**Hand-over after the visit to the rehabilitation clinic**

The clinic treats stroke patients and wants a powered trainer, worn on the left arm, that moves the elbow and the wrist slowly while its control box stimulates the muscles. They would take 30 sets a year. Parts, made and bought, should stay under 3,000 euros a set.

**The wearer.** The first size is for a long arm: 280 mm from elbow axis to wrist axis, and about 120 mm across the upper arm, 105 mm below the elbow and 55 mm at the wrist. The arm supports must shift by hand, at least 25 mm on the upper arm and 55 mm on the forearm.

**Movement**
- Elbow: straight to at least 100° of flexion. The therapist must be able to narrow this at both ends with something solid, not software alone.
- Wrist: 40° back, 50° forward.
- The forearm stays free to turn 35° each way, and the fingers stay free.
- Training speed is 10°/s.
- Count the limb as 0.9 kg at the palm. The drive must manage one slow lift of a relaxed arm. In long sessions the patient helps, and an overhead sling carries the arm.
- With the power off, a nurse must be able to move both joints.

**On the body**
- At most 1.2 kg worn.
- At most 90 mm out from the skin at the elbow, and 40 mm beyond the wrist on the little-finger side, which rests on the table.
- Some patients train one joint only and should then wear only what that joint needs.
- Padding comes off for washing.

**Their control box** gives 12 V through a 3 A slow fuse for each drive. It reads and stimulates through four pairs of gel electrodes and one reference, all with snap studs.

**Our side.** We are a small orthopaedic device workshop. Tooling above about 1,000 euros for one part won't pay back, and one fitter builds every set with hand tools.

---

## What the arm asks of the drives

The worst lift is with the forearm level. The limb asks 0.9 kg × 9.81 × 0.338 m = 3.0 Nm. What the trainer itself hangs beyond the elbow, about 0.64 kg centred a little under 0.2 m out, adds about 1.2 Nm. The elbow therefore needs 4.2 Nm for a slow lift.

A Dynamixel MX-106T bus servo stalls at 8.4 Nm and holds 1.7 Nm without a pause. It turns at 270°/s unloaded, so 10°/s is easy. If current follows torque, 4.2 Nm draws half of its 5.2 A stall current, which the 3 A fuse bears. A servo that held 4.2 Nm all day would be 2.5 times as strong. If its weight grew in step, the extra 225 g would use up most or all of the room under the 1.2 kg limit. The sling exists, so I accept the smaller servo. Gearbox, encoder and controller share its case, which saves money and wiring, and it can be turned by hand when unpowered.

I size the load path for the 8.4 Nm stall.

## Two halves that meet only on the wearer

| Choice | Taken | Weighed against it | Why that loses |
|---|---|---|---|
| Frame | Separate elbow and wrist modules | One frame from upper arm to hand | To let the forearm turn, it needs a ring bearing round the limb, and neither half comes off alone |
| Elbow drive | Servo on the elbow axis | Servo along the bar with bevel gears | 8.4 Nm at 15 mm pitch radius puts 560 N on the teeth; more bearings, more cost |
| Elbow bearing | One crossed roller bearing, 5 mm wide | Two 7 mm ball bearings, 6 mm apart | 15 mm taller: 93 mm from the skin |
| Wrist drive | Servo on the back of the forearm, with links | Servo on the wrist axis | Case, horn and cover take 52 mm beside the wrist; 40 are allowed |
| Plastic bodies | Printed nylon | Moulded | A 4,000 euro mould adds 133 euros a set in the first year, for each piece |

## An elbow that keeps tilt off the servo

The limb lies well inside the bars. With the whole stall torque on the near forearm cuff, 70 mm from the axis, the push is 8.4 / 0.07 = 120 N. It acts about 60 mm inside the bearing, which gives 7.2 Nm of tilt. The 30 × 41 × 5 bearing bears about 35 Nm.

From outside inward lie servo, elbow plate, upper bar, bearing housing, forearm bar and pad. A turned hub joins horn to forearm bar. The upper bar nips the outer ring, which stands 0.1 mm out of its housing; an M30 × 0.75 ring clamps the inner one. A shim, chosen from 0.1 to 0.9 mm, fills the measured gap under the horn, so the servo's shaft passes only torque.

The same 120 N acts 51.5 mm from the middle of the forearm bar and twists it with 6.2 Nm. At 21 × 3 mm the shear is 6,200 / (0.30 × 21 × 3²) = 109 MPa, against about 160 at yield in 6061-T6. At 2 mm it would pass 230 MPa, so both bars are 3 mm thick.

Two pressed 4 mm pins end the range at straight and at 125° of flexion. Two M4 screw heads narrow it to 20, 35 or 50° at one end and to 75, 90 or 105° at the other. The therapist reaches them through holes in the pad disc.

## Cuffs that shift with one thumb

Each sliding cuff encloses its bar. A sprung pin puts an 8.4 mm collar into one of a row of 8.7 mm seats. Pressing the button sinks the collar by 2.4 mm, and the 6.8 mm neck then runs along a 7.2 mm slot. The upper arm has 32 mm of travel in steps of 6.4, the forearm 66 mm in steps of 6. The two upper cuffs are dovetailed, glued and move as one.

## A wrist driven from the back of the forearm

A 29 mm crank pulls through a 55 mm coupler on the 26 mm tail of a hand lever, which turns on the wrist's own axis. The wrist gets 5.3 to 9.6 Nm at stall, depending on its angle.

At full flexion the coupler passes 18.6 mm from the servo's axis, so it pulls with 8.4 / 0.0186 = 450 N. On a bare horn that would all bend the servo's shaft. The horn spacer's stem therefore runs on into a ball bearing in the hinge plate. The bearing takes up to 575 N of the 840 it bears, and the shaft keeps a quarter of the pull. The hinge plate also holds the wrist pivot and the stop. It is screwed to the saddle and to a post of the servo bracket, so metal joins all the fixed points.

## What the main pieces are made of

At 30 sets a year, flat parts are cut from sheet, round ones turned in few chuckings and shaped ones milled or printed.

| Pieces | Material | Process | What it asks of the shape |
|---|---|---|---|
| Both bars, elbow plate | 6061-T6 | Laser, drill, powder coat | Flat; offsets come from stacking |
| Hub, housing, clamp ring, horn spacer | 6061-T6 | Turn, drill in a jig, anodise | Round, with a thread relief on the hub |
| Hinge plate, coupler | 7075-T6 | Laser, ream, anodise | Flat, 4 mm |
| Servo bracket, hand lever | 7075-T6 | Mill | Open to the cutter |
| Crank | Stainless 420 | Laser, bend, harden | Two square bends |
| Pivot sleeves; bushes | Stainless 420; phosphor bronze | Turn; sleeves hardened and ground | Plain journals |
| Cuffs, saddle, covers, hand shell | PA12 | Print, paint | Tunnels and loops in one piece |
| Cuff wings | PP sheet | Laser, warm bend | Even thickness |
| Liners, pads, straps, forearm band | Foam, fabric | Cut, sew | Padding held by hook tape; each strap's fixed end sewn |

Servos, bearings, dowels, screws, plugs and electrodes are bought.

## Electrode leads that never cross a cuff's opening

Each servo has its own three-wire lead, held by a slit rubber grip in its cover. The wrist's ends in a latching socket, so that module comes off by itself. The electrode clips lie in windows of the liners. Their five leads run to one socket under the elbow plate, where its holder clamps them on the bar.

## Building and servicing a set

1. Pins and stop screws go into the housing, then the bearing on its hub. The upper bar closes it, and the clamp ring follows.
2. The fitter measures the gap, lays in the shim and sets the servo on the hub. Eight long screws join forearm bar, hub and horn.
3. The elbow cover goes on. Cuffs slide on from the bars' free ends, and the screwed wings shut in their lock pins and springs.
4. At the wrist, the servo is tightened only once the hinge plate has found its bearing.
5. In each half, padding, straps and any electrodes come last, and come off first.

## Check against the brief

- **Elbow to 100°:** met, with the stop set at 105° on delivery. There the near forearm strap reaches 78.5 mm up the upper arm. With the near upper cuff centred 87 mm from the elbow, its padding would begin at 62 mm and the near forearm strap would almost touch it at 90°. It is centred at 106.2 mm, so its padding begins at 81.2 mm and clears by 2.7 mm even with the cuffs closed. Taking the stop screw out frees the elbow to 125°, for which the upper cuffs must be slid out by at least 19.2 mm. The fixed pin ends flexion there, as from about 129° the near upper cuff can jam against the outer forearm cuff. The elbow servo's lead ends on the outer side of the arm, as in front of it the forearm would strike the loose plug in deep flexion.
- **Solid limits at both ends:** met, by M4 screws at 20 to 50° and at 75 to 105°. The screws are reached from the skin side, so the elbow half must come off the arm to move them.
- **Wrist 40° and 50°:** met, 45° and 60°.
- **Forearm turn 35°:** to be tested; about 40° is expected, limited by the soft parts. The hand shell ends 88 mm beyond the wrist axis, which should leave the fingers free; the little finger's knuckle must be tried at the first fitting.
- **Support travel:** met on the upper arm, 32 mm. Slid right out, the padding there ends 225 mm from the elbow, which the first fitting must try against the armpit. The forearm bar gives 66 mm, but with both halves worn on a 280 mm forearm the wrist module blocks all but about 4 mm of it. That is less than one 6 mm step, so the slider stays in its first seat: missed there. The full travel needs a longer forearm, or the wrist half off. Freeing the other 51 mm would take a much shorter slider and wrist module, so I ask the clinic: is 55 mm needed with both halves worn?
- **One slow lift at 10°/s:** met on torque, 4.2 of 8.4 Nm at the elbow and about 0.5 of at least 5.3 Nm at the wrist. The elbow servo gives 2.5 times its lasting torque for some 10 s, so its heating has to be measured. Long holding depends on the sling: the lasting 1.7 Nm covers little more than the trainer's own weight.
- **Moved by hand without power:** to be tested for effort. The spur gears can be turned back and there is no brake, so an unsupported arm sinks if power fails. A one-way rotary damper at the elbow must slow this and leave the lift free; its torque has to be tested against the nurse's effort, and a place found where it reaches both bars, as only 11.6 mm of height is left and nothing outside the servo turns with the forearm.
- **1.2 kg:** to be tested; estimates run from 0.9 to 1.03 kg, without the damper.
- **90 mm at the elbow:** met, 78.4 mm from pad to screw head.
- **40 mm beside the wrist:** met, 33 mm to the hinge screw's head.
- **Arm size:** met at 280 mm. Inside the liners the upper cuffs are 115 and 123 mm wide, the near forearm cuff 106 mm and the wrist saddle 56.5 mm, for 120, 105 and 55 mm. Below 276 mm it needs a shorter forearm bar.
- **One joint only:** met. Each half goes on alone, but the electrodes for the wrist's muscles sit in the forearm cuff, which belongs to the elbow half. Each set therefore includes a soft forearm band, a foam strip of 400 × 60 mm closed by hook tape. A 105 mm forearm is 330 mm round, which leaves 70 mm of overlap. The band has windows for two electrode pairs and a reference, with their own clips and leads, and a sewn pocket for a socket like the elbow half's. It stays in the box when both halves are worn, as the model shows them.
- **Washable padding:** met, as liners and pads peel off their hook tape.
- **12 V, 3 A, electrodes:** met for training: even the 4.2 Nm lift draws only about 2.6 A, and all four electrode pairs and the reference have snap studs. A stall draws 5.2 A, which the fuse bears only briefly.
- **3,000 euros:** not costed; the made and bought parts must be priced and added up before release. Printing, flat bars and self-contained servos serve it.
- **Tooling and labour:** no moulds are needed. Hand tools are enough, with a vice for the press fits, a soldering iron for the inserts and a pin spanner for the clamp ring; choosing the shim costs the fitter a measurement on every set.

The hand shell is held on one side only. I expect about 13 mm of give at its edge at stall, still to be tested.

The model that follows still lacks the damper. I won't release it without that, nor with so little forearm travel unless the clinic accepts it.

design.py (build123d, millimetres) builds the pieces and their assembly, and ends with product, the parts list, where each made piece names the folder of its shop programs. Its other words: bodies: what moves as one, the first standing still; joins: how the copies of a body hold; joints: a tree, each at 0 in the pose drawn; after: joints that move first; holds_by: the pair that keeps a setting, or hand, or load; stops: copies that meet at the end of a range; loops: pins that close a linkage; springs: their two ends; cables: drawn only; order: each copy with the way it comes from, and how far; show: about six seconds of the product at work; stands: false if it is held, hung or bolted down; mounted: what a wall, door or bench holds; comes_out: pulls right out; slack: loose by nature, but captive; bends: pressed aside as the other moves; in_place: wound, tied or threaded where it sits; yearly: how many are made in a year; spec: the ratings, loads, sizes and flows of such a product; drives: what moves each axis; tools: tool points with their payload. Part 1 of 3:

FILE: design.py
"""Powered elbow and wrist trainer, worn on the outer side of a left arm.

Each link has a frame of its own: x along the limb, z outward, away from the skin.
"""

import math
from collections import namedtuple
from itertools import pairwise

from build123d import *


UPPER_ANGLE, DRIVE_ANGLE, FORE_ANGLE = 32.5, 54, 124.5  # from the horizontal
WRIST_AT, WRIST_SKEW = (251, 3, -21.3), -8  # the wrist saddle, in the forearm's frame; it fits forearms of 276 and more
INCLUDED = FORE_ANGLE - UPPER_ANGLE
ELBOW_RANGE = (INCLUDED - 180, INCLUDED - 55)  # straight, to 55 degrees included, before the cuffs jam
# A pressed pin ends the elbow's range each way. Two stop screws only narrow it, in degrees of flexion, and are delivered in their first holes:
# the extension screw idle behind its pin, the flexion screw at 105, before the near straps touch. It comes out for flexion up to
# the pin at 125, with the upper cuffs slid out by three seats or more, which keeps the cuffs apart so far
EXTENSION_LIMITS, FLEXION_LIMITS = (-15, 20, 35, 50), (105, 75, 90)
WRIST_RANGE = (-45, 60)  # extension, flexion
TURN_RANGE = (-40, 40)  # pronation and supination inside the straps

# Servo: Dynamixel MX-106T, horn HN05 with 8 x M2.5 on PCD 22
SERVO_L, SERVO_W, SERVO_H, SERVO_NOSE = 65.1, 40.2, 46, 14  # the case, without its horn
SERVO_TAIL = SERVO_L - SERVO_NOSE
SERVO_HOLES = [(x, y) for x in (22, 44) for y in (-17.3, 17.3)]
SERVO_TAP, SHAFT_D, SHAFT_L, IDLER_D, IDLER_H = 7, 8, 12, 8, 0.8
SERVO_FLANGE, NUT_PLAY = 2.5, 0.2  # it is mounted by M2.5 nuts, which slide into pockets behind its flanges
SERVO_WAIST, SERVO_RIM = 29.4, 6.5  # between the front and rear rims that hold these pockets, its flanks are set back
HORN_D, HORN_GAP, HORN_FACE, HORN_BOSS_D, HORN_BOSS_H = 28, 0.4, 4, 10, 1
HORN_PCD, HORN_BOLTS, HORN_CLOCK, HORN_CLEAR = 22, 8, 22.5, HORN_D + 1
SOCKET_X, SOCKET_Z, SOCKET_DEPTH = 20, 32, 5.5  # a bus socket in each flank
PLUG_L, PLUG_W, PLUG_T, PLUG_PITCH, PLUG_KEY, PLUG_GRIP, WIRE_D = 8, 10, 4, 2.5, 1.2, 0.04, 1.6  # Molex 5264, three ways
WIRE_BEND = 3 * WIRE_D

# Screws: head diameter and height; clearance holes
CAP = {2.5: (4.5, 2.5), 4: (7, 4)}
BUTTON = {2.5: (4.7, 1.4), 3: (5.7, 1.65), 4: (7.6, 2.2)}
PAN = {2.2: (4.2, 1.8), 3: (5.6, 2.4)}
SUNK = {2.5: 5.6, 3: 6.72, 4: 8.96}
NUT = {2.5: (5, 2), 4: (7, 3.2)}  # across flats, height
SUNK_BELOW = 0.05  # where a face lies over the heads
SINK = {d: head + 2 * SUNK_BELOW for d, head in SUNK.items()}
CLEAR = {2.2: 2.5, 2.5: 2.7, 3: 3.4, 4: 4.5}
FLOAT_HOLE = 3.1  # for M2.5, wide enough for a servo to find its bearing's axis before it is tightened
INSERT_D, INSERT_L, LONG_INSERT_L = 4, 3, 6

# Covers
WALL, RIB, COVER_R, COVER_X = 1.2, 1.6, 2.5, (-16.5, 57)
ELBOW_COVER_W, ELBOW_COVER_H = 48.5, SERVO_H + IDLER_H + WALL
COVER_RIBS = [(0, -1), (0, 1), (40, 1)]  # x and side; they leave the lead's way free
COVER_SCREW_AT = (54.2, 17)  # from below
WRIST_COVER_W, WRIST_COVER_H, SIDE_SCREW_X, SIDE_SCREW_SEAT, COVER_PLAY = 54, 45.5, -33, 0.5, 0.3
COVER_SEAMS, COVER_SEAM, COVER_VENT_X = (11, 17), (1, 0.4), (-46, -6)  # the wrist cover's grooves: heights, section, and where they are open as vents
COVER_HOLE = 3.8  # for M3, so that the wrist cover settles on the saddle
COVER_TAB, COVER_TAB_AT = (WALL, 9, 3), (-COVER_X[0] - WALL / 2, 19.5)  # a tab that steadies the corner beyond the horn
GRIP, GRIP_SLOT, GRIP_LIP = (20, 11, 1.5), (6.4, 1.3), (2, 1)  # the rubber that holds a servo's lead, behind two lips on its cover's wall
GRIP_X = COVER_X[1] - WALL - GRIP[2]
ELBOW_EXIT, WRIST_EXIT = (-4, GRIP[0] / 2), (2, GRIP[1] / 2)  # where each lead leaves its cover: y, z

# Elbow plate and bars
PLATE_T, PLATE_R, PLATE_END, PLATE_STEP, PLATE_Y = 2.5, 32.5, 56.5, 9.5, (-34.5, 21)
PLATE_SCREWS = [(26.5, -27), (46, -27)]
PLATE_WINDOW, BAR_WINDOW = (35, 0, 34, 24), (38, 14, 16)  # lightening: x, y and size
BAR_W, BAR_T, BAR_CORNER = 21, 3, 5.5
UPPER_END, FORE_END, FORE_EYE = 187, 188, 177
SLOT_W, SEAT_D, SEAT_PITCH, UPPER_SEATS = 7.2, 8.7, 6.4, 6
FORE_SEATS, BLIND_SEATS, BLIND_DEPTH = 12, 2, 1.9  # evenly up to the eye; the two before it are sunk from beneath
HEAD_R, LOBE_ANGLE = 20, 105  # the forearm bar's head and its extension stop face

# Elbow bearing, its housing and hub. A crossed roller bearing with both rings clamped takes the cuffs' tilt (7.2 N m at stall, of about 35 that
# it bears) and all thrust. A shim fills the gap that is measured between horn and hub, so the servo's shaft passes only torque
BEARING_BORE, BEARING_OD, BEARING_W, INNER_SHOULDER, OUTER_SHOULDER = 30, 41, 5, 33, 38
HOUSING_D, HOUSING_H, HOUSING_LIP, HOUSING_RECESS, HOUSING_SCREW_R, HOUSING_SCREWS = 58, 9, 1.5, 42, 25, (110, 230, 350)
NIP = 0.1  # the outer ring, 5 to 4.925 wide, stands so far out of the housing, and the upper bar bears on it
SWING_GAP, SPIGOT_D, SPIGOT_H, FIT, BREAK = 1.5, 12, 2.5, 0.04, 0.4
RING_PITCH, RELIEF_D, RELIEF_W = 0.75, 28.8, 1.5  # the clamp ring is a nut on the hub, M30 x 0.75
RING_D, RING_H, RING_NOSE, RING_PIN_R, RING_PIN_D = 39, 5, 2, 17.6, 2
SHIM_D, SHIM_T = 27.5, 0.5  # cut in steps of 0.05 from 0.1 to 0.9; the middle one is drawn
STOP_D, STOP_L, STOP_R, STOP_SCREW_L, DOWEL_GRIP, LIGHTENING_D, LIGHTENING_PITCH = 4, 14, 25, 8, 0.025, 5.5, 17
DISC_D, DISC_T, GUARD_D, GUARD_T, PAD_D, PAD_T, ACCESS_D = 34, 4, 62, 1.5, 60, 5, 8
UPPER_TOP = -PLATE_T
HOUSING_TOP = UPPER_TOP - BAR_T
FORE_TOP = HOUSING_TOP - HOUSING_H - SWING_GAP
HUB_H, HUB_RIM, HUB_RECESS_D, HUB_RECESS = -HORN_FACE - SHIM_T - FORE_TOP, 1.5, 16, 5
HUB_SEAT = HOUSING_TOP - BEARING_W - FORE_TOP
RELIEF_Z = HUB_SEAT + BREAK - RELIEF_W

# The electrodes' socket lies in a holder under the elbow plate, with its mouth to the back of the arm
SOCKET_L, SOCKET_T, SOCKET_MOUTH, SOCKET_PLAY, SOCKET_LIP = 12, 7.5, -14.4, 0.15, 0.8
ELECTRODE_SOCKET, WRIST_SOCKET_W = (38, 12), 10  # x along the upper bar, width
WRIST_SOCKET_AT = (-58, 6, -63)  # the wrist's lead ends in its socket under the forearm
HOLDER_END, HOLDER_EAR_R, HOLDER_EAR_T, HOLDER_SCREWS = 55, 2.8, 2.4, [(27.4, -17.5), (53, 3)]
LEADS, CLAMP_L, CLAMP_Y, CLAMP_SQUEEZE = 5, 6, -7.3, 0.3  # the holder's screws clamp the leads side by side on the bar
HARNESS_X, HARNESS_OUT = 80.2, 3.2  # from there they run round the back of the arm, one above the other

Oval = namedtuple("Oval", "left right depth r_left r_right top")
# A cuff: its place on the bar; half its width at the brim, the strap's notch, the loop's bar, and half the loop's length; the widths of
# webbing, pads and the stripe between them; how far the strap ends before its loop; and along x its wing, liner and screws.
# Each slot is 4.5 or more wide and 1 longer than the pads are wide, so that a strap, 3.3 thick with its pads, pulls right through.
Cuff = namedtuple("Cuff", "at half notch loop legs oval webbing pads stripe short wing liner screws")
FLOOR, CROWN, TUNNEL_PLAY, SPINE, OVAL_SIDE = 7, 4, 0.3, 14, 6
CROWN_LINE = [(7, 3.9), (13, 3.2), (17, 1.3), (21, -1.6), (24, -3.1)]
BRIM_TOP, BRIM_BOTTOM, LOOP_D, LOOP_Z, LOOP_ROOT = -3.8, -6.4, 6, -3, 20  # a loop's legs begin so far from the middle
ARM_CUFF = Cuff(106.2, 26.5, 21, 28.5, 19.5, Oval(-59, 64, 104, 49, 49, -FLOOR), 30, 32, 2, 1, (-19, 17), (-25, 22), (-8, 8))
ARM_SLIDER = Cuff(159.7, 27, 23, 30.5, 25, Oval(-66, 65, 110, 52, 52, -FLOOR), 38, 43, 12, 1, (-24, 27), (-30, 33), (-8.5, 19))
FORE_CUFF = Cuff(70, 30.5, 24, 31.5, 19.5, Oval(-55, 59, 92, 43, 43, -FLOOR), 30, 32, 2.5, 1, (-25, 19), (-32, 25), (-8, 8))
FORE_SLIDER = Cuff(135, 27, 24, 32.5, 23.5, Oval(-33, 71, 84, 28, 50, -FLOOR), 38, 40, 3, 7, (-32, 22), (-38, 28), (-15, 16))
ARM_MOUTH, FORE_MOUTH, CUFF_CORNER = (15, 30, 23.5), (16.5, 42, 24), 3.5  # half the waist, its radius, half the length
SEAM, ARM_SLIDER_END, FORE_SLIDER_X, FORE_NOSE = 1.2, 29, (-41.5, 29.5), (21, -27)
ARM_BUTTON, FORE_BUTTON, WINDOW_L, WINDOW_W = -17.5, -24, 19, 9.6
VENT_L, VENT_W, VENT_Y, ARM_VENTS, FORE_VENTS = 10.5, 1.5, 13.5, (-24, 20.5), (-18.5, 20.5)
DISH_R, DISH_DEPTH, NOSE_GROOVE = 20, 1.5, (16.5, 11)  # the grooves: how far out, how long
FLOOR_WINDOW_W, INSERT_BOSS = 16, 4.5  # a slider's floor is open between its inserts
DOVETAIL, DOVETAIL_PLAY = [(14, 3.5), (18, 3.5), (26, 6.5)], 0.15  # x and half the width; by it the upper arm's two cuffs slide as one

# Slide locks
FOOT_D, FOOT_H, COLLAR_D, COLLAR_H, NECK_D, NECK_H, STUB_D, STUB_H = 10, 1.6, 8.4, 1.7, 6.8, 3.1, 4, 1.6
POCKET_D, POCKET_DEPTH, BUTTON_H, GUIDE_PLAY = 5, 4, 2.8, 0.4
LOCK_Z = -BAR_T - FOOT_H
LOCK_TRAVEL = FLOOR + LOCK_Z
SPRING_OD, SPRING_WIRE, SPRING_COILS, SPRING_FREE = 4.6, 0.5, 4.5, 8.3  # the button starts at 3.3 N and frees its cuff at 6.3
SPRING_FITTED = LOCK_TRAVEL + POCKET_DEPTH

# Straps, liners and electrodes. Cloth lies in even layers, without creases or stitches
WEBBING_T, STRAP_PAD_T, BINDING_T, BINDING_W, TAB_T, PLY_GAP = 0.8, 2, 0.5, 6, 1, 0.2
WING_T, FRONT_WING, LINER_T, LINER_GAP, FOLD_L, BRIDGE_Y, BRIDGE_R = 0.8, 12, 3, 4, 30, 8, 12
ARM_TAB, ARM_SLIDER_TAB, FORE_TAB, FLAP_L, FLAP_R = (20, 24), (31, 18), (24, 48), 40, 12  # width, length sewn on
CREASE, CREASE_FROM, CREASE_WING, CREASE_WING_TIP = 15, 10, 42, 7  # the forearm cuff's liner and wing are cut back from the elbow's crease
TONGUE = [(FORE_SLIDER.liner[1], -29), (41, -25), (51, -15), (52, -3), (42, 11), (FORE_SLIDER.liner[1], 22)]
ELECTRODE_W, ELECTRODE_L, ELECTRODE_T, REFERENCE_D, LEAD_D = 44, 36, 1.5, 22, 1.6
ELECTRODES = {ARM_SLIDER: [(0, -30), (3, 210)], FORE_CUFF: [(0, -60), (1, 50)], ARM_CUFF: [(3, 200)]}  # corner of the oval, angle
REFERENCE_X = -12  # the reference lies in the arm cuff, on skin that keeps still
# An electrode's gel face is flat. Its studs are on its back, and the lead's clip lies on them in a window of the liner
SNAP_D, SNAP_H, SNAP_PITCH, CLIP_W, CLIP_T, CLIP_ROOM, LEAD_SLIT = 3.9, 2, 20, 8, 2.6, 1, 3

# Wrist saddle and servo bracket
WRIST_OVAL = Oval(-26.5, 36, 54, 24, 24, -5.5)
WRIST_LINER_X, WRIST_STRAP_X, WRIST_STRAP_W, WRIST_STRAP_T, WRIST_PAD_T = (-69, 20.5), -19, 38, 1, 3
WRIST_LIP = [(WRIST_LINER_X[1], -21), (28, -15), (30, -6), (27, 4), (WRIST_LINER_X[1], 16)]  # the liner's bound edge stands out beyond the cover
SADDLE_ROWS = [(-60, 43, 39.5), (-35, 40.5, 37), (-10, 41, 37.5), (15, 45, 41), (40, 46.5, 42.5)]  # x, outside, inside
SADDLE_TOP, SADDLE_SIDE, SADDLE_SKIN, SADDLE_POCKET = (-27.5, 33), -30.2, 1.6, (6, 22)
RAIL_D, RAIL_Z, RAIL_SLOT, RAIL_POST, RAIL_POST_TOP = 5, -27, 4, 9, -16
RAIL_SPANS = [(-39.5, 6), (-39.5, 1.5)]  # the strap's slots: thumb side, little-finger side
RAIL_H = 10  # at stall the strap pulls each rail with 225 N, which bends it by 16 MPa
SADDLE_PLAN = [(-58, -34, 0), (14, -34, 0), (22, -28, 3), (18.5, -18, -8), (18.5, 40, -5), (36, 47, 4), (36, 60, 0), (-58, 60, 0)]  # x, y, corner
SHAFT_Z, SERVO_FACE = 23.6, 21
BRACKET_T, BRACKET_L, BRACKET_TOP, BRACKET_ROOT, BRACKET_FOOT, BRACKET_FOOT_T = 3, 50, 43.5, 0.5, (-4, 32.5), 3
BRACKET_SCREWS, BRACKET_SEAT = [(-42, 1), (-8, 1), (-45, 28), (-19, 28), (-5, 28)], -5  # from below
BRACKET_WALL_WINDOWS, BRACKET_WALL_WINDOW_D = [(SIDE_SCREW_X, SHAFT_Z + z) for z in (-10.5, 10.5)], 12  # lightening
BRACKET_WINDOWS = [(-25, 8, 16), (-42, 12.5, 12), (-8, 12.5, 12)]  # lightening: x, y and size
POST_W, POST_H, POST_TAP = 10, 8.5, 9.5  # the bracket's post reaches out to the hinge plate, so that metal joins all three fixed pivots

# Wrist linkage: the servo's crank pulls the tail of the hand lever, which turns on the wrist's own axis
HINGE, CRANK_R, TAIL_R, COUPLER_L = (29, -33), 29, 26, 55
LINK_T, WRIST_SPACER_D, WRIST_SPACER_H, SPACER_RECESS, SPACER_BORE, STEM_D, PILOT_PLAY = 4, 27, 6, 1.5, 7, 12, 0.15
# The horn spacer's stem runs on through the crank into a bearing in the hinge plate's eye, 10 from the coupler's plane. That takes the coupler's
# pull (575 N at stall, of 840 that it bears); the servo's shaft is left with a quarter of it, 25 N at most at the rated torque
CRANK_BEARING, CRANK_BEARING_FLANGE, CRANK_BEARING_SHOULDERS = (10, 19, 5), (21, 1), (12.6, 16.4)  # F6800: bore, outside, width
CRANK_BEARING_SEAT, CRANK_FLOAT = CRANK_BEARING[1] + 0.02, 0.5  # G7: the outer ring slides, its flange clear of the plate, so no thrust reaches the servo
JOURNAL_PLAY = 0.03  # the inner ring slides on by hand, as the servo's shaft bears no press
PLATE_EYE_R, PLATE_POST_R, PLATE_THROAT = 12.5, 7, (-13, 36, -12)  # the throat lets the crank swing by
CRANK_T, CRANK_BEND_R, CRANK_W, CRANK_BEND, CRANK_STEP, TIP_R = 2.5, 4, 18, 14, 17, 6.5
BLOCK_T, BLOCK_ENDS, BLOCK_SCREW_R = 6, (22, 35.5), 38.5
EYE_R, HUB_R, COUPLER_W, LEVER_W, LEVER_SCREWS = 7.5, 8.5, 9, 14, (27, 43)
HINGE_SCREWS, HINGE_EAR_R, EAR_T = [(-11, 7), (-24, 16), (-12, -8)], 5, 8
HINGE_HUB_T, HINGE_SOCKET = 10, 1.5  # the lever's hub holds a long bush, whose sleeve stands in a socket in the hinge plate
BUSH_OD, BUSH_ID, BUSH_GRIP, BUSH_PROUD, FLANGE_D, FLANGE_T = 10, 8, 0.04, 0.25, 14, 0.8
SLEEVE_HEAD_D, SLEEVE_HEAD_T, RUNNING_PLAY, END_PLAY, PIN_BORE = 12, 0.8, 0.06, 0.15, 4.1
BUSH_L = FLANGE_T + LINK_T + BUSH_PROUD
SLEEVE_L = BUSH_L + END_PLAY
HINGE_BUSH_L = FLANGE_T + HINGE_HUB_T + BUSH_PROUD  # greased, as all three are; its edges bear 6 MPa at the rated torque and 29 at stall
HINGE_SLEEVE_L = HINGE_BUSH_L + END_PLAY + HINGE_SOCKET
CRANK_Y = SERVO_FACE + HORN_FACE + WRIST_SPACER_H
BLOCK_Y = CRANK_Y + CRANK_STEP + CRANK_T
PIVOT_Y = BLOCK_Y + BLOCK_T
HINGE_Y = PIVOT_Y - LINK_T - FLANGE_T
EAR_Y = HINGE_Y - LINK_T
CRANK_BEARING_Y = HINGE_Y - CRANK_BEARING[2] - CRANK_FLOAT
POST_AT = (-POST_W / 2, POST_H / 2)
PLATE_EYE, PLATE_POST = ((x - HINGE[0], z - HINGE[1]) for x, z in ((0, SHAFT_Z), POST_AT))

# Hand shell, pad and strap, about the wrist's axis
SHELL_T, BACK_R, BACK_Y, BACK_TOP, SHOULDER_Y, PALM_Z, PALM_EDGE = 3, 110, 20, 23, 38, -16, 19
BACK_SWELL, PALM_T, TIP_CLEAR = (1.3, 1.3, 2), 5.2, 0.8  # what the back gains outward at its tip, its crown and its shoulder
SHELL_ROWS = [(8, 62, 5), (27, 63.8, 7.2), (48, 64.3, 8), (70, 62.5, 6), (92, 58, 3.5)]  # x, little-finger side, its wall
SHELL_PLAN = [(12, 70, 0), (12, 52, 3), (30.5, 37, -24), (30.5, -19, 15), (87, -19, 30), (88, 70, 0)]  # x, y, corner
PALM_CUT = [(5, 57), (17, 57), (38, 38), (38, PALM_EDGE), (95, PALM_EDGE), (95, -30), (5, -30)]
HAND_SLOT, HAND_SLOT_L, HAND_SLOT_W, PALM_SLOT_L, PALM_SLOT_Y = (55, -6.5), 34, 3, 24, 28
HAND_STRAP_X, HAND_STRAP_W, HAND_STRAP_T, INDEX_SIDE = 56, 20, 1.2, (-30, -1, 11)
HAND_PAD_T, PIPING_W, SHELL_SCREW, SEAT_STEPS = 3, 3.5, 6, ((18, 4), (9, 6))  # the seat on the lever: widths and heights
HAND_PAD = [(9, 39, 0), (71, 35, 61), (51, 3, 24), (59, 8, 29), (85, 37, 0)]  # its edge runs round these: x, y, radius


# Paths of lines and arcs, for outlines and for all that is wrapped round the arm
Run = namedtuple("Run", "x y heading length bend")  # bend: 1 / radius, positive to the left, 0 on a line
Band = namedtuple("Band", "path thick span corner", defaults=[0])  # middle line in the plane YZ, from where to where along x, its free end's radius


def along(run, s):
    if not run.bend:
        return run.x + s * math.cos(run.heading), run.y + s * math.sin(run.heading)
    to = run.heading + s * run.bend
    return run.x + (math.sin(to) - math.sin(run.heading)) / run.bend, run.y - (math.cos(to) - math.cos(run.heading)) / run.bend


def belt(*wheels):
    """The way of a belt past wheels (x, y, r). It rounds a wheel anticlockwise if r is positive, and skips one that it doesn't touch."""
    spans = []
    for (x0, y0, r0), (x1, y1, r1) in pairwise(wheels):
        apart = math.hypot(x1 - x0, y1 - y0)
        heading = math.atan2(y1 - y0, x1 - x0) - math.asin((r1 - r0) / apart)
        spans.append(Run(x0 + r0 * math.sin(heading), y0 - r0 * math.cos(heading), heading, math.sqrt(apart**2 - (r1 - r0) ** 2), 0))
    path = spans[:1]
    for k, (a, b) in enumerate(pairwise(spans), 1):
        if r := wheels[k][2]:
            wrap = (b.heading - a.heading) * math.copysign(1, r) % math.tau
            if not 0.03 < wrap < 5.8:
                return belt(*wheels[:k], *wheels[k + 1 :])
            path.append(Run(*along(a, a.length), a.heading, wrap * abs(r), 1 / r))
        path.append(b)
    return path


def beside(path, d):
    """The parallel path, d further to the right, which is outward on an anticlockwise one."""
    return [Run(r.x + d * math.sin(r.heading), r.y - d * math.cos(r.heading), r.heading, r.length * (1 + d * r.bend), r.bend / (1 + d * r.bend)) for r in path]


def length_of(path):
    return sum(run.length for run in path)


def stretch(path, start, end):
    """What lies between two lengths along a path."""
    runs, s = [], 0
    for run in path:
        a, b = max(start - s, 0), min(end - s, run.length)
        if b - a > 1e-6:
            runs.append(Run(*along(run, a), run.heading + a * run.bend, b - a, run.bend))
        s += run.length
    return runs


def edges_of(path):
    return [Edge.make_three_point_arc(*(along(r, r.length * f) for f in (0, 0.5, 1))) if r.bend else Edge.make_line(along(r, 0), along(r, r.length)) for r in path]


def outline(*wheels):
    """The face inside a closed belt."""
    return Face(Wire(edges_of(belt(*wheels, *wheels[:2])[:-1])))


def rounded(corners):
    """The face inside anticlockwise corners (x, y, r); r is negative at an inside corner."""
    wheels = []
    for before, (x, y, r), after in zip(corners[-1:] + corners, corners, corners[1:] + corners):
        a, b = ((Vector(p[:2]) - Vector(x, y)).normalized() for p in (before, after))
        centre = Vector(x, y) + (a + b) * (abs(r) / a.cross(b).length)
        wheels.append((centre.X, centre.Y, r))
    return outline(*wheels)


def polar(r, angle):
    return r * math.cos(math.radians(angle)), r * math.sin(math.radians(angle))


def turned(point, angle):
    return tuple(Vector(point).rotate(Axis.Z, angle))[:2]


def trim_to(plan, reach=100):
    """The upright prism on a face, to trim a piece to that plan."""
    return Solid.extrude(Pos(0, 0, -reach) * plan, (0, 0, 2 * reach))


def ribbon(path, thick):
    a, b = beside(path, thick / 2), beside(path, -thick / 2)
    ends = [Edge.make_line(along(a[0], 0), along(b[0], 0)), Edge.make_line(along(a[-1], a[-1].length), along(b[-1], b[-1].length))]
    return Face(Wire(edges_of(a) + edges_of(b) + ends))


def wrapped(band, holes=()):
    """A strip of even thickness along its path; holes (x, d) pass through its top."""
    with BuildPart() as part:
        with BuildSketch(Plane.YZ.offset(band.span[0])):
            add(ribbon(band.path, band.thick))
        extrude(amount=band.span[1] - band.span[0])
        if band.corner:
            tip = Vector(along(band.path[-1], band.path[-1].length))
            fillet([e for e in edges() if (Vector(e.center().Y, e.center().Z) - tip).length < 0.01], band.corner)
        for x, d in holes:
            with Locations((x, 0, 0)):
                Hole(d / 2, FLOOR + 2 * band.thick)
    return part.part


def draped(path, thick, plan):
    """A patch of even thickness on an open path, with that face as its plan and its edges square to the cloth."""
    box, prism = plan.bounding_box(), trim_to(plan)
    skins = [Face.extrude(Plane.YZ.offset(box.min.X - 1) * edge, (box.size.X + 2, 0, 0)) for edge in edges_of(beside(path, -thick / 2))]
    with BuildPart() as part:
        for skin in skins:
            for face in skin.intersect(prism) or []:
                thicken(face, thick, normal_override=(0, 0, 1))
    return part.part


def oval_wheels(oval, out=0):
    """The four corners of a limb, anticlockwise from the lower right, grown by out."""
    low_left, low_right, bottom = oval.depth - OVAL_SIDE - oval.r_left, oval.depth - OVAL_SIDE - oval.r_right, oval.top - oval.depth
    return [
        (oval.right - low_right, bottom + low_right, low_right + out),
        (oval.right - oval.r_right, oval.top - oval.r_right, oval.r_right + out),
        (oval.left + oval.r_left, oval.top - oval.r_left, oval.r_left + out),
        (oval.left + low_left, bottom + low_left, low_left + out),
    ]


def ring(oval, out):
    """Once round a limb, open at the middle of its inner side."""
    wheels = oval_wheels(oval, out)
    path = belt(wheels[-1], *wheels, wheels[0])
    gap = (path[0].length + LINER_GAP) / 2
    return stretch(path, gap, length_of(path) - gap)


def centred(width, at=0):
    return at - width / 2, at + width / 2


def wing(cuff):
    # The arm cuff's wing is cut short under the front of its strap, where the forearm's bar passes in deep flexion
    path = ring(cuff.oval, -WING_T / 2)[2:-2]
    start = length_of(path[:2]) - FRONT_WING if cuff is ARM_CUFF else 0
    return Band(stretch(path, start, length_of(path[:3]) + CREASE_WING if cuff is FORE_CUFF else length_of(path)), WING_T, cuff.wing)


def liner(cuff):
    return Band(ring(cuff.oval, -WING_T - LINER_T / 2), LINER_T, cuff.liner)


def liner_cuts(cuff):
    """The window for each electrode's clip and the slit for its lead: how far along the liner, how wide, and from where to where along x."""
    path, (near, far), cuts = liner(cuff).path, cuff.liner, []
    for corner, angle in ELECTRODES.get(cuff, []):
        arc = path[2 * corner + 1]
        s = length_of(path[: 2 * corner + 1]) + (math.radians(angle + 90) - arc.heading) % math.tau / arc.bend
        if cuff is ARM_CUFF:
            cuts.append((s, CLIP_W + 2 * CLIP_ROOM, (near - 1, REFERENCE_X + CLIP_W / 2 + CLIP_ROOM)))
        else:
            middle = (near + far) / 2
            cuts.append((s, CLIP_W + 2 * CLIP_ROOM, centred(SNAP_PITCH + CLIP_W + 2 * CLIP_ROOM, middle)))
            cuts.append((s, LEAD_SLIT, (near - 1, middle)))
    return cuts


def cut_liner(cuff):
    band = liner(cuff)
    with BuildPart() as part:
        add(wrapped(band))
        for s, width, span in liner_cuts(cuff):
            add(wrapped(Band(stretch(band.path, *centred(width, s)), 2 * LINER_T, span)), mode=Mode.SUBTRACT)
    return part.part


def liner_binding(cuff):
    return Band(ring(cuff.oval, BINDING_T / 2 - WING_T), BINDING_T, centred(BINDING_W))


def crease_binding():
    return liner_binding(FORE_CUFF)._replace(span=(FORE_CUFF.wing[0] - BINDING_W, FORE_CUFF.wing[0]))


def crease_edge(band, side=0):
    """The hollow at the elbow's crease in a ring's near (0) or far (1) edge, as points: how far along the ring, and x."""
    start, end, steps = length_of(band.path[:5]) + CREASE_FROM, length_of(band.path[:8]) - CREASE_FROM, 12
    return [(start + (end - start) * k / steps, band.span[side] - 1 + (CREASE + 1) * math.sin(math.pi * k / steps)) for k in range(steps + 1)]


def wing_edge(band):
    """The slant on which the forearm cuff's wing runs out beside the crease."""
    start, end, steps = length_of(band.path[:3]) + CREASE_FROM, length_of(band.path) + 1, 4
    near, far = band.span[0] - 1, band.span[1] - CREASE_WING_TIP
    return [(start + (end - start) * k / steps, near + (far - near) * k / steps) for k in range(steps + 1)]


def short_of(path, edge, reach=50):
    """What lies on the elbow's side of an edge, square to the cloth."""
    sections = []
    for s, x in edge:
        *before, run = stretch(path, 0, s)
        rest = s - length_of(before)
        heading = run.heading + rest * run.bend
        sections.append(Plane((x, *along(run, rest)), (1, 0, 0), (0, math.cos(heading), math.sin(heading))) * Pos(-reach / 2, 0) * Wire.make_rect(reach, 2 * LINER_T))
    return Solid.make_loft(sections)


def ply(n, t):
    """How far out the middle of a strap's nth layer lies."""
    return t / 2 + n * (t + PLY_GAP)


def strap_tail(cuff):
    """The wheels of a strap's outer layer: from the left loop, round the limb and back to the right loop, or on over the cuff."""
    t = WEBBING_T
    left, right = (-cuff.loop, LOOP_Z, LOOP_D / 2 + ply(0, t)), (cuff.loop, LOOP_Z, LOOP_D / 2 + ply(1, t))
    bridge = [(y, CROWN - BRIDGE_R, BRIDGE_R + ply(0, t)) for y in (BRIDGE_Y, -BRIDGE_Y)] + [left]
    return [left, *oval_wheels(cuff.oval, ply(1, t))[2:], *oval_wheels(cuff.oval, ply(2, t))[:2], right, *(bridge if cuff is FORE_SLIDER else [])]


def strap(cuff):
    """Sewn round the right loop, led round the limb, through the left loop and back on to itself."""
    t = WEBBING_T
    low_right, high_right, high_left, low_left = ((y, z, -r) for y, z, r in oval_wheels(cuff.oval, ply(0, t)))
    fold = [*oval_wheels(cuff.oval, ply(1, t))[:2], (cuff.loop, LOOP_Z, LOOP_D / 2 + ply(0, t))]
    path = belt(*fold, high_right, low_right, low_left, high_left, *strap_tail(cuff))
    return Band(stretch(path, length_of(path[:2]) - FOLD_L, length_of(path) - cuff.short), t, centred(cuff.webbing))


def on_strap(cuff, out):
    """The path that lies so far out from the webbing, from the left loop to the strap's end. The upper arm's pads begin inside its slots."""
    start = (LOOP_D - cuff.loop, -20) if cuff in (ARM_CUFF, ARM_SLIDER) else (0, LOOP_Z - 6)
    path = belt((*start, 0), *strap_tail(cuff))[1:]
    return beside(stretch(path, 0, length_of(path) - cuff.short), WEBBING_T / 2 + out)


def strap_pad(cuff):
    return Band(on_strap(cuff, STRAP_PAD_T / 2), STRAP_PAD_T, centred((cuff.pads - cuff.stripe) / 2))


def strap_binding(cuff):
    return Band(on_strap(cuff, STRAP_PAD_T + BINDING_T / 2), BINDING_T, centred(BINDING_W))


def hook_tab(cuff):
    out = STRAP_PAD_T + TAB_T / 2
    path = on_strap(cuff, out)
    if cuff is ARM_CUFF:
        return Band(stretch(path, length_of(path) - ARM_TAB[1], length_of(path)), TAB_T, centred(ARM_TAB[0]))
    if cuff is ARM_SLIDER:
        *sewn, last = stretch(path, 40, 40 + ARM_SLIDER_TAB[1])
        flap = Run(*along(last, last.length), last.heading + last.length * last.bend, FLAP_L, 0)
        return Band([*sewn, last, flap], TAB_T, centred(ARM_SLIDER_TAB[0]), FLAP_R)
    wheels = strap_tail(cuff)
    path = beside(belt(*wheels[-3:], wheels[2]), WEBBING_T / 2 + out)
    return Band(stretch(path, 5, 5 + FORE_TAB[1]), TAB_T, centred(FORE_TAB[0]))


def tongue_plan(inset=0):
    """The forearm liner's tongue, or with inset the binding along its edge."""
    with BuildSketch() as plan:
        with BuildLine():
            Spline(*TONGUE)
            Line(TONGUE[-1], TONGUE[0])
        make_face()
        if inset:
            with BuildLine():
                inner = [(TONGUE[0][0], TONGUE[0][1] + inset), *((x - inset * 0.8, y * 0.8) for x, y in TONGUE[1:-1]), (TONGUE[-1][0], TONGUE[-1][1] - inset)]
                Spline(*inner)
                Line(inner[-1], inner[0])
            make_face(mode=Mode.SUBTRACT)
    return plan.face()


def wrist_liner():
    return Band(ring(WRIST_OVAL, -LINER_T / 2), LINER_T, WRIST_LINER_X)


def lip_plan():
    return Face(Wire([Edge.make_spline(WRIST_LIP), Edge.make_line(WRIST_LIP[-1], WRIST_LIP[0])]))


def wrist_rails():
    clear = RAIL_D / 2 + WRIST_STRAP_T + 0.2
    return (WRIST_OVAL.left - clear, RAIL_Z), (WRIST_OVAL.right + clear, RAIL_Z)


def wrist_strap():
    t, (left, right) = WRIST_STRAP_T, ((y, z, (RAIL_D + WRIST_STRAP_T) / 2) for y, z in wrist_rails())
    inner, outer = oval_wheels(WRIST_OVAL, ply(0, t)), oval_wheels(WRIST_OVAL, ply(1, t))
    left_foot, right_foot = ((y, z - RAIL_H + RAIL_D, r) for y, z, r in (left, right))
    path = belt(outer[3], outer[0], right_foot, right, (*inner[0][:2], -inner[0][2]), (*inner[3][:2], -inner[3][2]), left, left_foot, outer[3], outer[0])
    return Band(stretch(path, length_of(path[:1]) + 1, length_of(path) - 1), t, centred(WRIST_STRAP_W, WRIST_STRAP_X))


def wrist_strap_pad():
    """On the strap's outer layer, from the thumb side's rail to its end."""
    path = wrist_strap().path
    return Band(beside(stretch(path, length_of(path[:-5]) - 2, length_of(path)), (WRIST_STRAP_T + WRIST_PAD_T) / 2), WRIST_PAD_T, centred(WRIST_STRAP_W, WRIST_STRAP_X))


def back_of_hand(y, down=0):
    """The height of the shell's back, or of a layer so far beneath it."""
    return BACK_TOP - BACK_R + math.sqrt((BACK_R - down) ** 2 - (y - BACK_Y) ** 2)


def hand_layer():
    """The middle of the hand pad, under the shell's back."""
    r, start = BACK_R - SHELL_T - HAND_PAD_T / 2, math.radians(72)
    return [Run(BACK_Y + r * math.cos(start), BACK_TOP - BACK_R + r * math.sin(start), start + math.pi / 2, r * math.radians(46), 1 / r)]


def hand_pad_plan():
    edge = beside(belt(*HAND_PAD), -PIPING_W / 2)
    with BuildSketch() as plan:
        add(Face(Wire([*edges_of(edge), Edge.make_line(along(edge[-1], edge[-1].length), along(edge[0], 0))])))
        with Locations((HAND_STRAP_X, HAND_SLOT[1] + HAND_SLOT_W / 2)):  # the strap's way under the shell
            Rectangle(HAND_STRAP_W + 2, 30, align=(Align.CENTER, Align.MAX), mode=Mode.SUBTRACT)
    return plan.face()


def hand_binding_plan():
    return ribbon(belt(*HAND_PAD), PIPING_W)


def hand_strap():
    """Sewn through the palm slot, led between thumb and forefinger, through the back's slot and on to itself."""
    t, thick, clear = HAND_STRAP_T, SHELL_T + BACK_SWELL[0], 0.5 + HAND_STRAP_T / 2
    y = HAND_SLOT[1] - (HAND_SLOT_W + thick) / 2
    back, palm = (y, back_of_hand(y, SHELL_T - thick / 2), thick / 2 + clear), (PALM_SLOT_Y - (HAND_SLOT_W + PALM_T) / 2, PALM_Z - PALM_T / 2, PALM_T / 2 + clear)
    y, z, r = INDEX_SIDE
    path = belt((y, z, r + t + PLY_GAP), palm, (y, z, -r), back, (y, z, r + t + PLY_GAP), (0, -30, 0))
    return Band(stretch(path, 20, length_of(path[:-2]) + 16), t, centred(HAND_STRAP_W, HAND_STRAP_X))


def crank_angle(flexion):
    """Where the crank stands when the wrist is flexed by so much."""
    x, z = (a + b for a, b in zip((HINGE[0], HINGE[1] - SHAFT_Z), polar(TAIL_R, 180 - flexion)))
    apart = math.hypot(x, z)
    return math.degrees(math.atan2(z, x) + math.acos((CRANK_R**2 + apart**2 - COUPLER_L**2) / (2 * CRANK_R * apart)))


CRANK_POSE, CRANK_LOW, CRANK_HIGH = (crank_angle(a) for a in (0, *WRIST_RANGE))
CRANK_TIP = turned(Vector(polar(BLOCK_ENDS[1], CRANK_LOW)) + (-HINGE[0], SHAFT_Z - HINGE[1]), WRIST_RANGE[0])  # seen from the hand, in full extension
STOP_SWING = 90 - (WRIST_RANGE[1] - WRIST_RANGE[0]) / 2  # one screw's head stops the wrist: the lever's shank meets it in flexion, its tail in extension
WRIST_STOP = polar((LEVER_W + CAP[4][0]) / 2 / math.sin(math.radians(STOP_SWING)), -WRIST_RANGE[1] - STOP_SWING)
PIN_HALF, HEAD_HALF = (math.degrees(math.asin(d / 2 / STOP_R)) for d in (STOP_D, CAP[4][0]))
ELBOW_STOPS = [polar(STOP_R, INCLUDED - ELBOW_RANGE[1] - PIN_HALF), polar(STOP_R, INCLUDED - ELBOW_RANGE[0] + LOBE_ANGLE + PIN_HALF)]  # flexion, straight
EXTENSION_HOLES = [polar(STOP_R, 180 - flexion + LOBE_ANGLE + HEAD_HALF) for flexion in EXTENSION_LIMITS]
FLEXION_HOLES = [polar(STOP_R, 180 - flexion - HEAD_HALF) for flexion in FLEXION_LIMITS]
ACCESS_HOLES = [turned(FLEXION_HOLES[0], -INCLUDED), polar(STOP_R, LOBE_ANGLE + 30)]  # turning the elbow brings one of them over each stop screw's hole
HOUSING_HOLES = [polar(HOUSING_SCREW_R, a) for a in HOUSING_SCREWS]
RING_PLACES = [polar(HOUSING_SCREW_R, HOUSING_SCREWS[0] + a) for a in range(0, 360, LIGHTENING_PITCH)]
LIGHTENING = [p for p in RING_PLACES if min(math.dist(p, q) for q in [*HOUSING_HOLES, *EXTENSION_HOLES, *FLEXION_HOLES, *ELBOW_STOPS]) > 6.5]
RING_HOLES = [polar(RING_PIN_R, a) for a in (90, 270)]
HORN_HOLES = [polar(HORN_PCD / 2, HORN_CLOCK + k * 360 / HORN_BOLTS) for k in range(HORN_BOLTS)]
UP, DOWN = (Align.CENTER, Align.CENTER, Align.MIN), (Align.CENTER, Align.CENTER, Align.MAX)


def at_height(points, z):
    return [(x, y, z) for x, y in points]


def revolved(profile):
    """A turned piece from its half section (r, z)."""
    with BuildPart() as part:
        with BuildSketch(Plane.XZ):
            Polygon(*profile, align=None)
        revolve(axis=Axis.Z)
    return part.part


def tube_profile(bore, outside, height, edge=BREAK):
    a, b = bore / 2, outside / 2
    return [(a + edge, 0), (b - edge, 0), (b, edge), (b, height - edge), (b - edge, height), (a + edge, height), (a, height - edge), (a, edge)]


# Elbow drive
def make_elbow_plate():
    with BuildPart() as part:
        with BuildSketch():
            Circle(PLATE_R)
            add(rounded([(0, -PLATE_R, 0), (PLATE_STEP, -PLATE_R, 0), (PLATE_STEP, PLATE_Y[0], 1), (PLATE_END, PLATE_Y[0], 3), (PLATE_END, PLATE_Y[1], 2), (0, PLATE_Y[1], 0)]))
            Circle(HORN_CLEAR / 2, mode=Mode.SUBTRACT)
            with Locations(PLATE_WINDOW[:2]):
                RectangleRounded(*PLATE_WINDOW[2:], 4, mode=Mode.SUBTRACT)
        extrude(amount=PLATE_T)
        with Locations(*PLATE_SCREWS):
            Hole(FLOAT_HOLE / 2)
        with Locations(*SERVO_HOLES[2:]):
            Hole(CLEAR[2.5] / 2)
        with Locations(COVER_SCREW_AT):
            Hole(CLEAR[2.2] / 2)
        with Locations(*(Pos(p) * Rot(180, 0, 0) for p in SERVO_HOLES[:2])):
            CounterSinkHole(CLEAR[2.5] / 2, SINK[2.5] / 2, counter_sink_angle=90)
    return part.part


def lock_track(seats):
    """The slot in which the lock pin's neck runs, and the seats that its collar drops into."""
    with BuildSketch() as track:
        with Locations(((seats[0] + seats[-1]) / 2, 0)):
            Rectangle(seats[-1] - seats[0], SLOT_W)
        with Locations(*((x, 0) for x in seats)):
            Circle(SEAT_D / 2)
    return track.sketch


UPPER_LOCK, FORE_LOCK = ARM_SLIDER.at + ARM_BUTTON, FORE_SLIDER.at + FORE_BUTTON
UPPER_SLIDE, FORE_SLIDE = (UPPER_SEATS - 1) * SEAT_PITCH, FORE_EYE - FORE_LOCK
UPPER_TRACK = [UPPER_LOCK + k * SEAT_PITCH for k in range(UPPER_SEATS)]
FORE_TRACK = [FORE_LOCK + k * FORE_SLIDE / (FORE_SEATS - 1) for k in range(FORE_SEATS)]
FORE_BLIND = FORE_TRACK[-1 - BLIND_SEATS : -1]
UPPER_BAR_TAPS = [turned(p, DRIVE_ANGLE - UPPER_ANGLE) for p in PLATE_SCREWS] + HOLDER_SCREWS
UPPER_BAR_HOLES = [turned(p, DRIVE_ANGLE - UPPER_ANGLE) for p in SERVO_HOLES[2:]]  # the servo's rear screws pass through bar and plate
FORE_BAR_TAPS = [(FORE_CUFF.at + x, 0) for x in FORE_CUFF.screws]


def make_upper_bar():
    half, r = BAR_W / 2, BAR_CORNER
    lobe = [(*UPPER_BAR_HOLES[1], PLATE_Y[1] - SERVO_HOLES[3][1]), (*turned((25, PLATE_Y[1] + 6), DRIVE_ANGLE - UPPER_ANGLE), -6)]  # under the plate
    with BuildPart() as part:
        with BuildSketch():
            add(outline((0, 0, HOUSING_D / 2 + 0.5), (62, -half - 12, -12), (UPPER_END - r, r - half, r), (UPPER_END - r, half - r, r), (65, half + 12, -12), *lobe))
            Circle(OUTER_SHOULDER / 2, mode=Mode.SUBTRACT)
            with Locations(BAR_WINDOW[:2]):
                Circle(BAR_WINDOW[2] / 2, mode=Mode.SUBTRACT)
            add(lock_track(UPPER_TRACK), mode=Mode.SUBTRACT)
        extrude(amount=BAR_T)
        with Locations(*UPPER_BAR_TAPS):
            Hole(2.5 / 2)
        with Locations(*UPPER_BAR_HOLES):
            Hole(FLOAT_HOLE / 2)
        with Locations(*at_height(HOUSING_HOLES, BAR_T)):
            CounterSinkHole(CLEAR[3] / 2, SINK[3] / 2, counter_sink_angle=90)
    return part.part


def make_forearm_bar():
    half, r = BAR_W / 2, BAR_CORNER
    with BuildPart() as part:
        with BuildSketch():
            with BuildLine():
                Polyline((HEAD_R, 0), (37, 0), (51, -half), (FORE_END, -half), (FORE_END, half), (57, half))
                ThreePointArc((57, half), (38, 24), (14, 32.5))
                ThreePointArc((14, 32.5), (3, 32.5), polar(31, LOBE_ANGLE))
                Line(polar(31, LOBE_ANGLE), polar(HEAD_R, LOBE_ANGLE))
                ThreePointArc(polar(HEAD_R, LOBE_ANGLE), (0, -HEAD_R), (HEAD_R, 0))
            make_face()
            fillet(vertices().group_by(Axis.X)[-1], r)
            fillet([v for v in vertices() if 30 < v.X < 60], 6)
            fillet([v for v in vertices() if math.hypot(v.X, v.Y) < 31.5], 2)
            add(lock_track([x for x in FORE_TRACK if x not in FORE_BLIND]), mode=Mode.SUBTRACT)
        extrude(amount=BAR_T)
        with Locations(*((x, 0) for x in FORE_BLIND)):
            Cylinder(SEAT_D / 2, BLIND_DEPTH, align=UP, mode=Mode.SUBTRACT)
        Hole(SPIGOT_D / 2)
        with Locations(*HORN_HOLES):
            Hole(CLEAR[2.5] / 2)
        with Locations(*FORE_BAR_TAPS):
            Hole(3 / 2)
    return part.part


def housing_profile():
    """The upper bar clamps the bearing's outer ring on to the lip."""
    a, b, c, recess, lip = OUTER_SHOULDER / 2, BEARING_OD / 2, HOUSING_D / 2, HOUSING_RECESS / 2, HOUSING_H - BEARING_W
    under, top = [(a, lip - HOUSING_LIP), (recess, lip - HOUSING_LIP), (recess, BREAK), (recess + BREAK, 0)], HOUSING_H - NIP
    return [*under, (c - BREAK, 0), (c, BREAK), (c, top - BREAK), (c - BREAK, top), (b + BREAK, top), (b, top - BREAK), (b, lip), (a, lip)]


def make_bearing_housing():
    with BuildPart() as part:
        add(revolved(housing_profile()))
        with Locations(*HOUSING_HOLES):
            Hole(3 / 2)
        with Locations(*EXTENSION_HOLES, *FLEXION_HOLES):
            Hole(4 / 2)
        with Locations(*ELBOW_STOPS):
            Hole((STOP_D - DOWEL_GRIP) / 2)
        with Locations(*LIGHTENING):
            Hole(LIGHTENING_D / 2)
    return part.part


def clamp_ring_profile(bore=BEARING_BORE):
    """Its nose bears on the inner ring alone. With a smaller bore, as it is before its thread is cut."""
    a, mouth, nose, rim, step = bore / 2, BEARING_BORE / 2 + 0.2, INNER_SHOULDER / 2, RING_D / 2, RING_H - RING_NOSE
    outside = [(rim - 0.2, 0), (rim, 0.2), (rim, step - 0.2), (rim - 0.2, step), (nose, step), (nose, RING_H - 0.2), (nose - 0.2, RING_H)]
    return [(mouth, 0), *outside, (mouth, RING_H), (a, RING_H - mouth + a), (a, mouth - a)]


def make_clamp_ring():  # a pin spanner draws it on to the bearing's inner ring, and that on to the hub's flange
    with BuildPart() as part:
        add(revolved(clamp_ring_profile()))
        with Locations(*RING_HOLES):
            Hole(RING_PIN_D / 2)
    return part.part


def hub_profile(relief=RELIEF_D):
    """From the spigot: thread, relief, bearing seat, flange, and the rim that centres the servo by its horn."""
    spigot, thread, seat, flange, pilot, recess = (SPIGOT_D - FIT) / 2, BEARING_BORE / 2, BEARING_BORE / 2 + 0.005, INNER_SHOULDER / 2, (HORN_D + FIT) / 2, HUB_RECESS_D / 2
    shoulder, top = HUB_SEAT + BEARING_W, HUB_H + HUB_RIM
    lower = [(0, -SPIGOT_H), (spigot - BREAK, -SPIGOT_H), (spigot, BREAK - SPIGOT_H), (spigot, 0), (thread - RING_PITCH, 0), (thread, RING_PITCH), (thread, RELIEF_Z)]
    groove = [(relief / 2, RELIEF_Z), (relief / 2, RELIEF_Z + RELIEF_W)] if relief else []
    upper = [(seat, RELIEF_Z + RELIEF_W), (seat, shoulder), (flange, shoulder), (flange, top), (pilot + 0.3, top), (pilot, top - 0.3), (pilot, HUB_H)]
    return [*lower, *groove, *upper, (recess, HUB_H), (recess, HUB_H - HUB_RECESS), (0, HUB_H - HUB_RECESS)]

def make_elbow_hub():
    with BuildPart() as part:
        add(revolved(hub_profile()))
        Hole(4 / 2)
        with Locations(*HORN_HOLES):
            Hole(CLEAR[2.5] / 2)
    return part.part


def make_horn_shim():
    with BuildPart() as part:
        with BuildSketch():
            Circle(SHIM_D / 2)
            Circle(HUB_RECESS_D / 2, mode=Mode.SUBTRACT)
            with Locations(*HORN_HOLES):
                Circle(FLOAT_HOLE / 2, mode=Mode.SUBTRACT)
        extrude(amount=SHIM_T)
    return part.part


def make_pad_disc():  # its brim keeps skin and sleeve from between the bar and its stops
    with BuildPart() as part:
        Cylinder(GUARD_D / 2, GUARD_T, align=UP)
        fillet(edges().group_by(Axis.Z)[0], 0.7)
        Cylinder(DISC_D / 2, DISC_T, align=UP)
        with Locations(*at_height(HORN_HOLES, DISC_T)):
            Hole(CAP[2.5][0] / 2 + 0.4, CAP[2.5][1] + 0.3)
        with Locations(*ACCESS_HOLES):
            Hole(ACCESS_D / 2)
        with Locations(Rot(180, 0, 0)):
            CounterSinkHole(CLEAR[4] / 2, SUNK[4] / 2, counter_sink_angle=90)
    return part.part


def make_elbow_pad():
    with BuildPart() as part:
        with BuildSketch():
            Circle(PAD_D / 2)
            for x, y in ACCESS_HOLES:
                SlotCenterPoint((1.5 * x, 1.5 * y), (x, y), ACCESS_D, mode=Mode.SUBTRACT)
        extrude(amount=PAD_T)
    return part.part


ELECTRODE_SOCKET_SIDE, CLAMP_W = ELECTRODE_SOCKET[0] + ELECTRODE_SOCKET[1] / 2, LEADS * LEAD_D + 0.4


def make_socket_holder():  # z = 0 lies on the upper bar, which shuts the socket in and clamps its leads
    (x, width), rim, deep = ELECTRODE_SOCKET, SOCKET_PLAY + WALL, SOCKET_T + SOCKET_PLAY
    near, front, back = x - width / 2 - rim, SOCKET_MOUTH - rim, SOCKET_MOUTH + SOCKET_L + rim
    with BuildPart() as part:
        extrude(rounded([(near, front, 1.5), (HOLDER_END, front, 1.5), (HOLDER_END, back, 1.5), (near, back, 1.5)]), amount=deep + WALL, dir=(0, 0, -1))
        fillet(edges().group_by(Axis.Z)[0], 1)
        with BuildSketch():
            for (ear_x, ear_y), (dx, dy) in zip(HOLDER_SCREWS, ((2, 2), (-0.5, -2))):
                SlotCenterPoint((ear_x + dx, ear_y + dy), (ear_x, ear_y), 2 * HOLDER_EAR_R)
        extrude(amount=-HOLDER_EAR_T)
        with BuildSketch():
            with Locations((x, SOCKET_MOUTH + SOCKET_L / 2)):
                Rectangle(width + 2 * SOCKET_PLAY, SOCKET_L + 2 * SOCKET_PLAY)
            with Locations((x, front)):
                Rectangle(width - 2 * SOCKET_LIP, 6)
            with Locations((x, CLAMP_Y)):  # the room between socket and clamp
                Rectangle(HOLDER_END - CLAMP_L - x, CLAMP_W, align=(Align.MIN, Align.CENTER))
        extrude(amount=-deep, mode=Mode.SUBTRACT)
        with Locations((HOLDER_END, CLAMP_Y)):
            Box(2 * CLAMP_L + 1, CLAMP_W, LEAD_D - CLAMP_SQUEEZE, align=DOWN, mode=Mode.SUBTRACT)
        with Locations(UPPER_BAR_HOLES[0]):  # room for a servo screw's head
            Hole(CAP[2.5][0] / 2 + 0.3, CAP[2.5][1] + 0.5)
        with Locations(*HOLDER_SCREWS):
            Hole(CLEAR[2.5] / 2)
    return part.part


def cover(span, width, height):
    with BuildPart() as part:
        with Locations((sum(span) / 2, 0)):
            Box(span[1] - span[0], width, height, align=UP)
            fillet(edges().filter_by_position(Axis.Z, 1, height), COVER_R)
            Box(span[1] - span[0] - 2 * WALL, width - 2 * WALL, height - WALL, align=UP, mode=Mode.SUBTRACT)
            fillet(edges(Select.LAST).filter_by_position(Axis.Z, 1, height), COVER_R - WALL)
    return part.part


def grip_frame(width, height):
    """A pocket on a cover's end wall, x = 0, that slides down over a cable grip"""
    room, inward = GRIP[2] + COVER_PLAY, (Align.MAX, Align.CENTER, Align.MIN)
    with BuildPart() as part:
        with Locations((WALL / 2, 0)):
            Box(WALL / 2 + room + GRIP_LIP[1], width + GUIDE_PLAY + 2 * WALL, height + GUIDE_PLAY + WALL, align=inward)
        Box(room, width + GUIDE_PLAY, height + GUIDE_PLAY, align=inward, mode=Mode.SUBTRACT)
        Box(2 * room, width - 2 * GRIP_LIP[0], height - GRIP_LIP[0], align=inward, mode=Mode.SUBTRACT)
    return part.part


def make_elbow_cover():
    rib_foot, rib_tip = (ELBOW_COVER_W - WALL) / 2, SERVO_W / 2 + COVER_PLAY
    with BuildPart() as part:
        add(cover(COVER_X, ELBOW_COVER_W, ELBOW_COVER_H))
        with Locations(*((x, way * (rib_foot + rib_tip) / 2) for x, way in COVER_RIBS)):  # ribs that centre it on the servo
            Box(RIB, rib_foot - rib_tip, SERVO_H + 1, align=UP)
        with Locations(COVER_SCREW_AT):
            Box(4.5, 7, SERVO_H + 1, align=UP)
            Hole(1.7 / 2, 8)
        with Locations((0, 0, ELBOW_COVER_H)):
            Hole(CLEAR[3] / 2, WALL)
        with Locations((COVER_X[1] - WALL, ELBOW_EXIT[0])):  # the lead's way out, narrower than its grip
            add(grip_frame(GRIP[1], GRIP[0]))
            Box(3 * WALL, WIRE_D + 1, ELBOW_EXIT[1] + PLUG_PITCH + WIRE_D, align=UP, mode=Mode.SUBTRACT)
    return part.part


# Cuffs
def cuff_body(cuff, plan, play, solid_brim=False):
    """A crowned plate with a tunnel for the bar and a strap loop on each side; z = 0 is the bar's outer face."""
    grow = (cuff.half - SPINE) / (ARM_CUFF.half - SPINE)
    top = [(y if y < SPINE else SPINE + (y - SPINE) * grow, z) for y, z in CROWN_LINE] + [(cuff.half + 0.5, BRIM_TOP)]
    relief = [] if solid_brim else [(top[-2][0] - 1, BRIM_BOTTOM + 1), (SPINE + 3, -3)]
    under = [(cuff.half + 0.5, BRIM_BOTTOM), *relief, (SPINE, -FLOOR)]
    with BuildPart() as part:
        with BuildSketch(Plane.YZ.offset(-50)):
            with BuildLine():
                Spline(*((-y, z) for y, z in top[::-1]), (0, CROWN), *top)
                Polyline(top[-1], *under, *((-y, z) for y, z in under[::-1]), (-top[-1][0], top[-1][1]))
            make_face()
        extrude(amount=100)
        add(trim_to(plan), mode=Mode.INTERSECT)
        fillet(faces().sort_by(Axis.Z)[-1].edges(), 1)
        for way in (1, -1):
            with Locations((0, way * (cuff.notch + 10))):
                Box(2 * cuff.legs - 1, 20, 30, mode=Mode.SUBTRACT)
            with BuildLine(Plane.XY.offset(LOOP_Z)) as loop:
                FilletPolyline(*((x * cuff.legs, way * y) for x, y in ((-1, LOOP_ROOT), (-1, cuff.loop), (1, cuff.loop), (1, LOOP_ROOT))), radius=LOOP_D / 2 + 0.5)
            with BuildSketch(Plane(loop.wire() @ 0, z_dir=loop.wire() % 0)):
                Circle(LOOP_D / 2)
            sweep(path=loop.wire())
        with Locations((0, 0, TUNNEL_PLAY)):
            Box(120, BAR_W + 2 * TUNNEL_PLAY, BAR_T + TUNNEL_PLAY + play, align=DOWN, mode=Mode.SUBTRACT)
    return part.part


def near_cuff(cuff, mouth, play):
    """Hollowed at both ends."""
    (waist, r, end), c = mouth, CUFF_CORNER
    right = [(end - c, c - cuff.half, c), (waist + r, 0, -r), (end - c, cuff.half - c, c)]
    plan = outline(*right, *((-x, -y, r) for x, y, r in right))
    with BuildPart() as part:
        add(cuff_body(cuff, plan, play, solid_brim=True))  # its loops stand on narrow corners of the brim, so that is solid beneath
        with BuildSketch():  # their legs end flush with the hollows
            Rectangle(2 * (end + c), 2 * (cuff.half - c))
            add(plan, mode=Mode.SUBTRACT)
        extrude(amount=FLOOR, both=True, mode=Mode.SUBTRACT)
    return part.part


def dovetail(play=0):
    with BuildSketch() as plan:
        Polygon(*((x, -y) for x, y in DOVETAIL), *DOVETAIL[::-1], align=None)
        fillet(vertices().group_by(Axis.X)[-1], 1)
        if play:
            offset(amount=play)
    return plan.face()


def sliding_cuff(cuff, plan, button, vents):
    with BuildPart() as part:
        add(cuff_body(cuff, plan, TUNNEL_PLAY))
        with Locations(*((x, way * VENT_Y) for x in vents for way in (1, -1))):
            Box(VENT_L, VENT_W, 30, mode=Mode.SUBTRACT)
        with Locations((button, 0, CROWN - DISH_DEPTH + DISH_R)):
            Sphere(DISH_R, rotation=(90, 0, 0), mode=Mode.SUBTRACT)
        with Locations((button, 0)):
            Hole((NECK_D + GUIDE_PLAY) / 2)
            Cylinder((FOOT_D + GUIDE_PLAY) / 2, FLOOR, align=DOWN, mode=Mode.SUBTRACT)
        with Locations(*((x, 0, -FLOOR) for x in cuff.screws)):
            Hole(INSERT_D / 2, FLOOR - 1)
        with BuildSketch(Plane.XY.offset(-FLOOR)):
            with Locations((sum(cuff.screws) / 2, 0)):
                RectangleRounded(cuff.screws[1] - cuff.screws[0] - 2 * INSERT_BOSS, FLOOR_WINDOW_W, 3)
        extrude(amount=FLOOR - 1, mode=Mode.SUBTRACT)
    return part.part


def make_arm_cuff():
    with BuildPart() as part:
        add(near_cuff(ARM_CUFF, ARM_MOUTH, TUNNEL_PLAY))
        with BuildSketch(Plane.XY.offset(-FLOOR)):
            add(dovetail())
        extrude(amount=FLOOR - BAR_T - TUNNEL_PLAY)
        with Locations(*((x, 0, -FLOOR) for x in ARM_CUFF.screws)):
            Hole(INSERT_D / 2, FLOOR - 1)
    return part.part
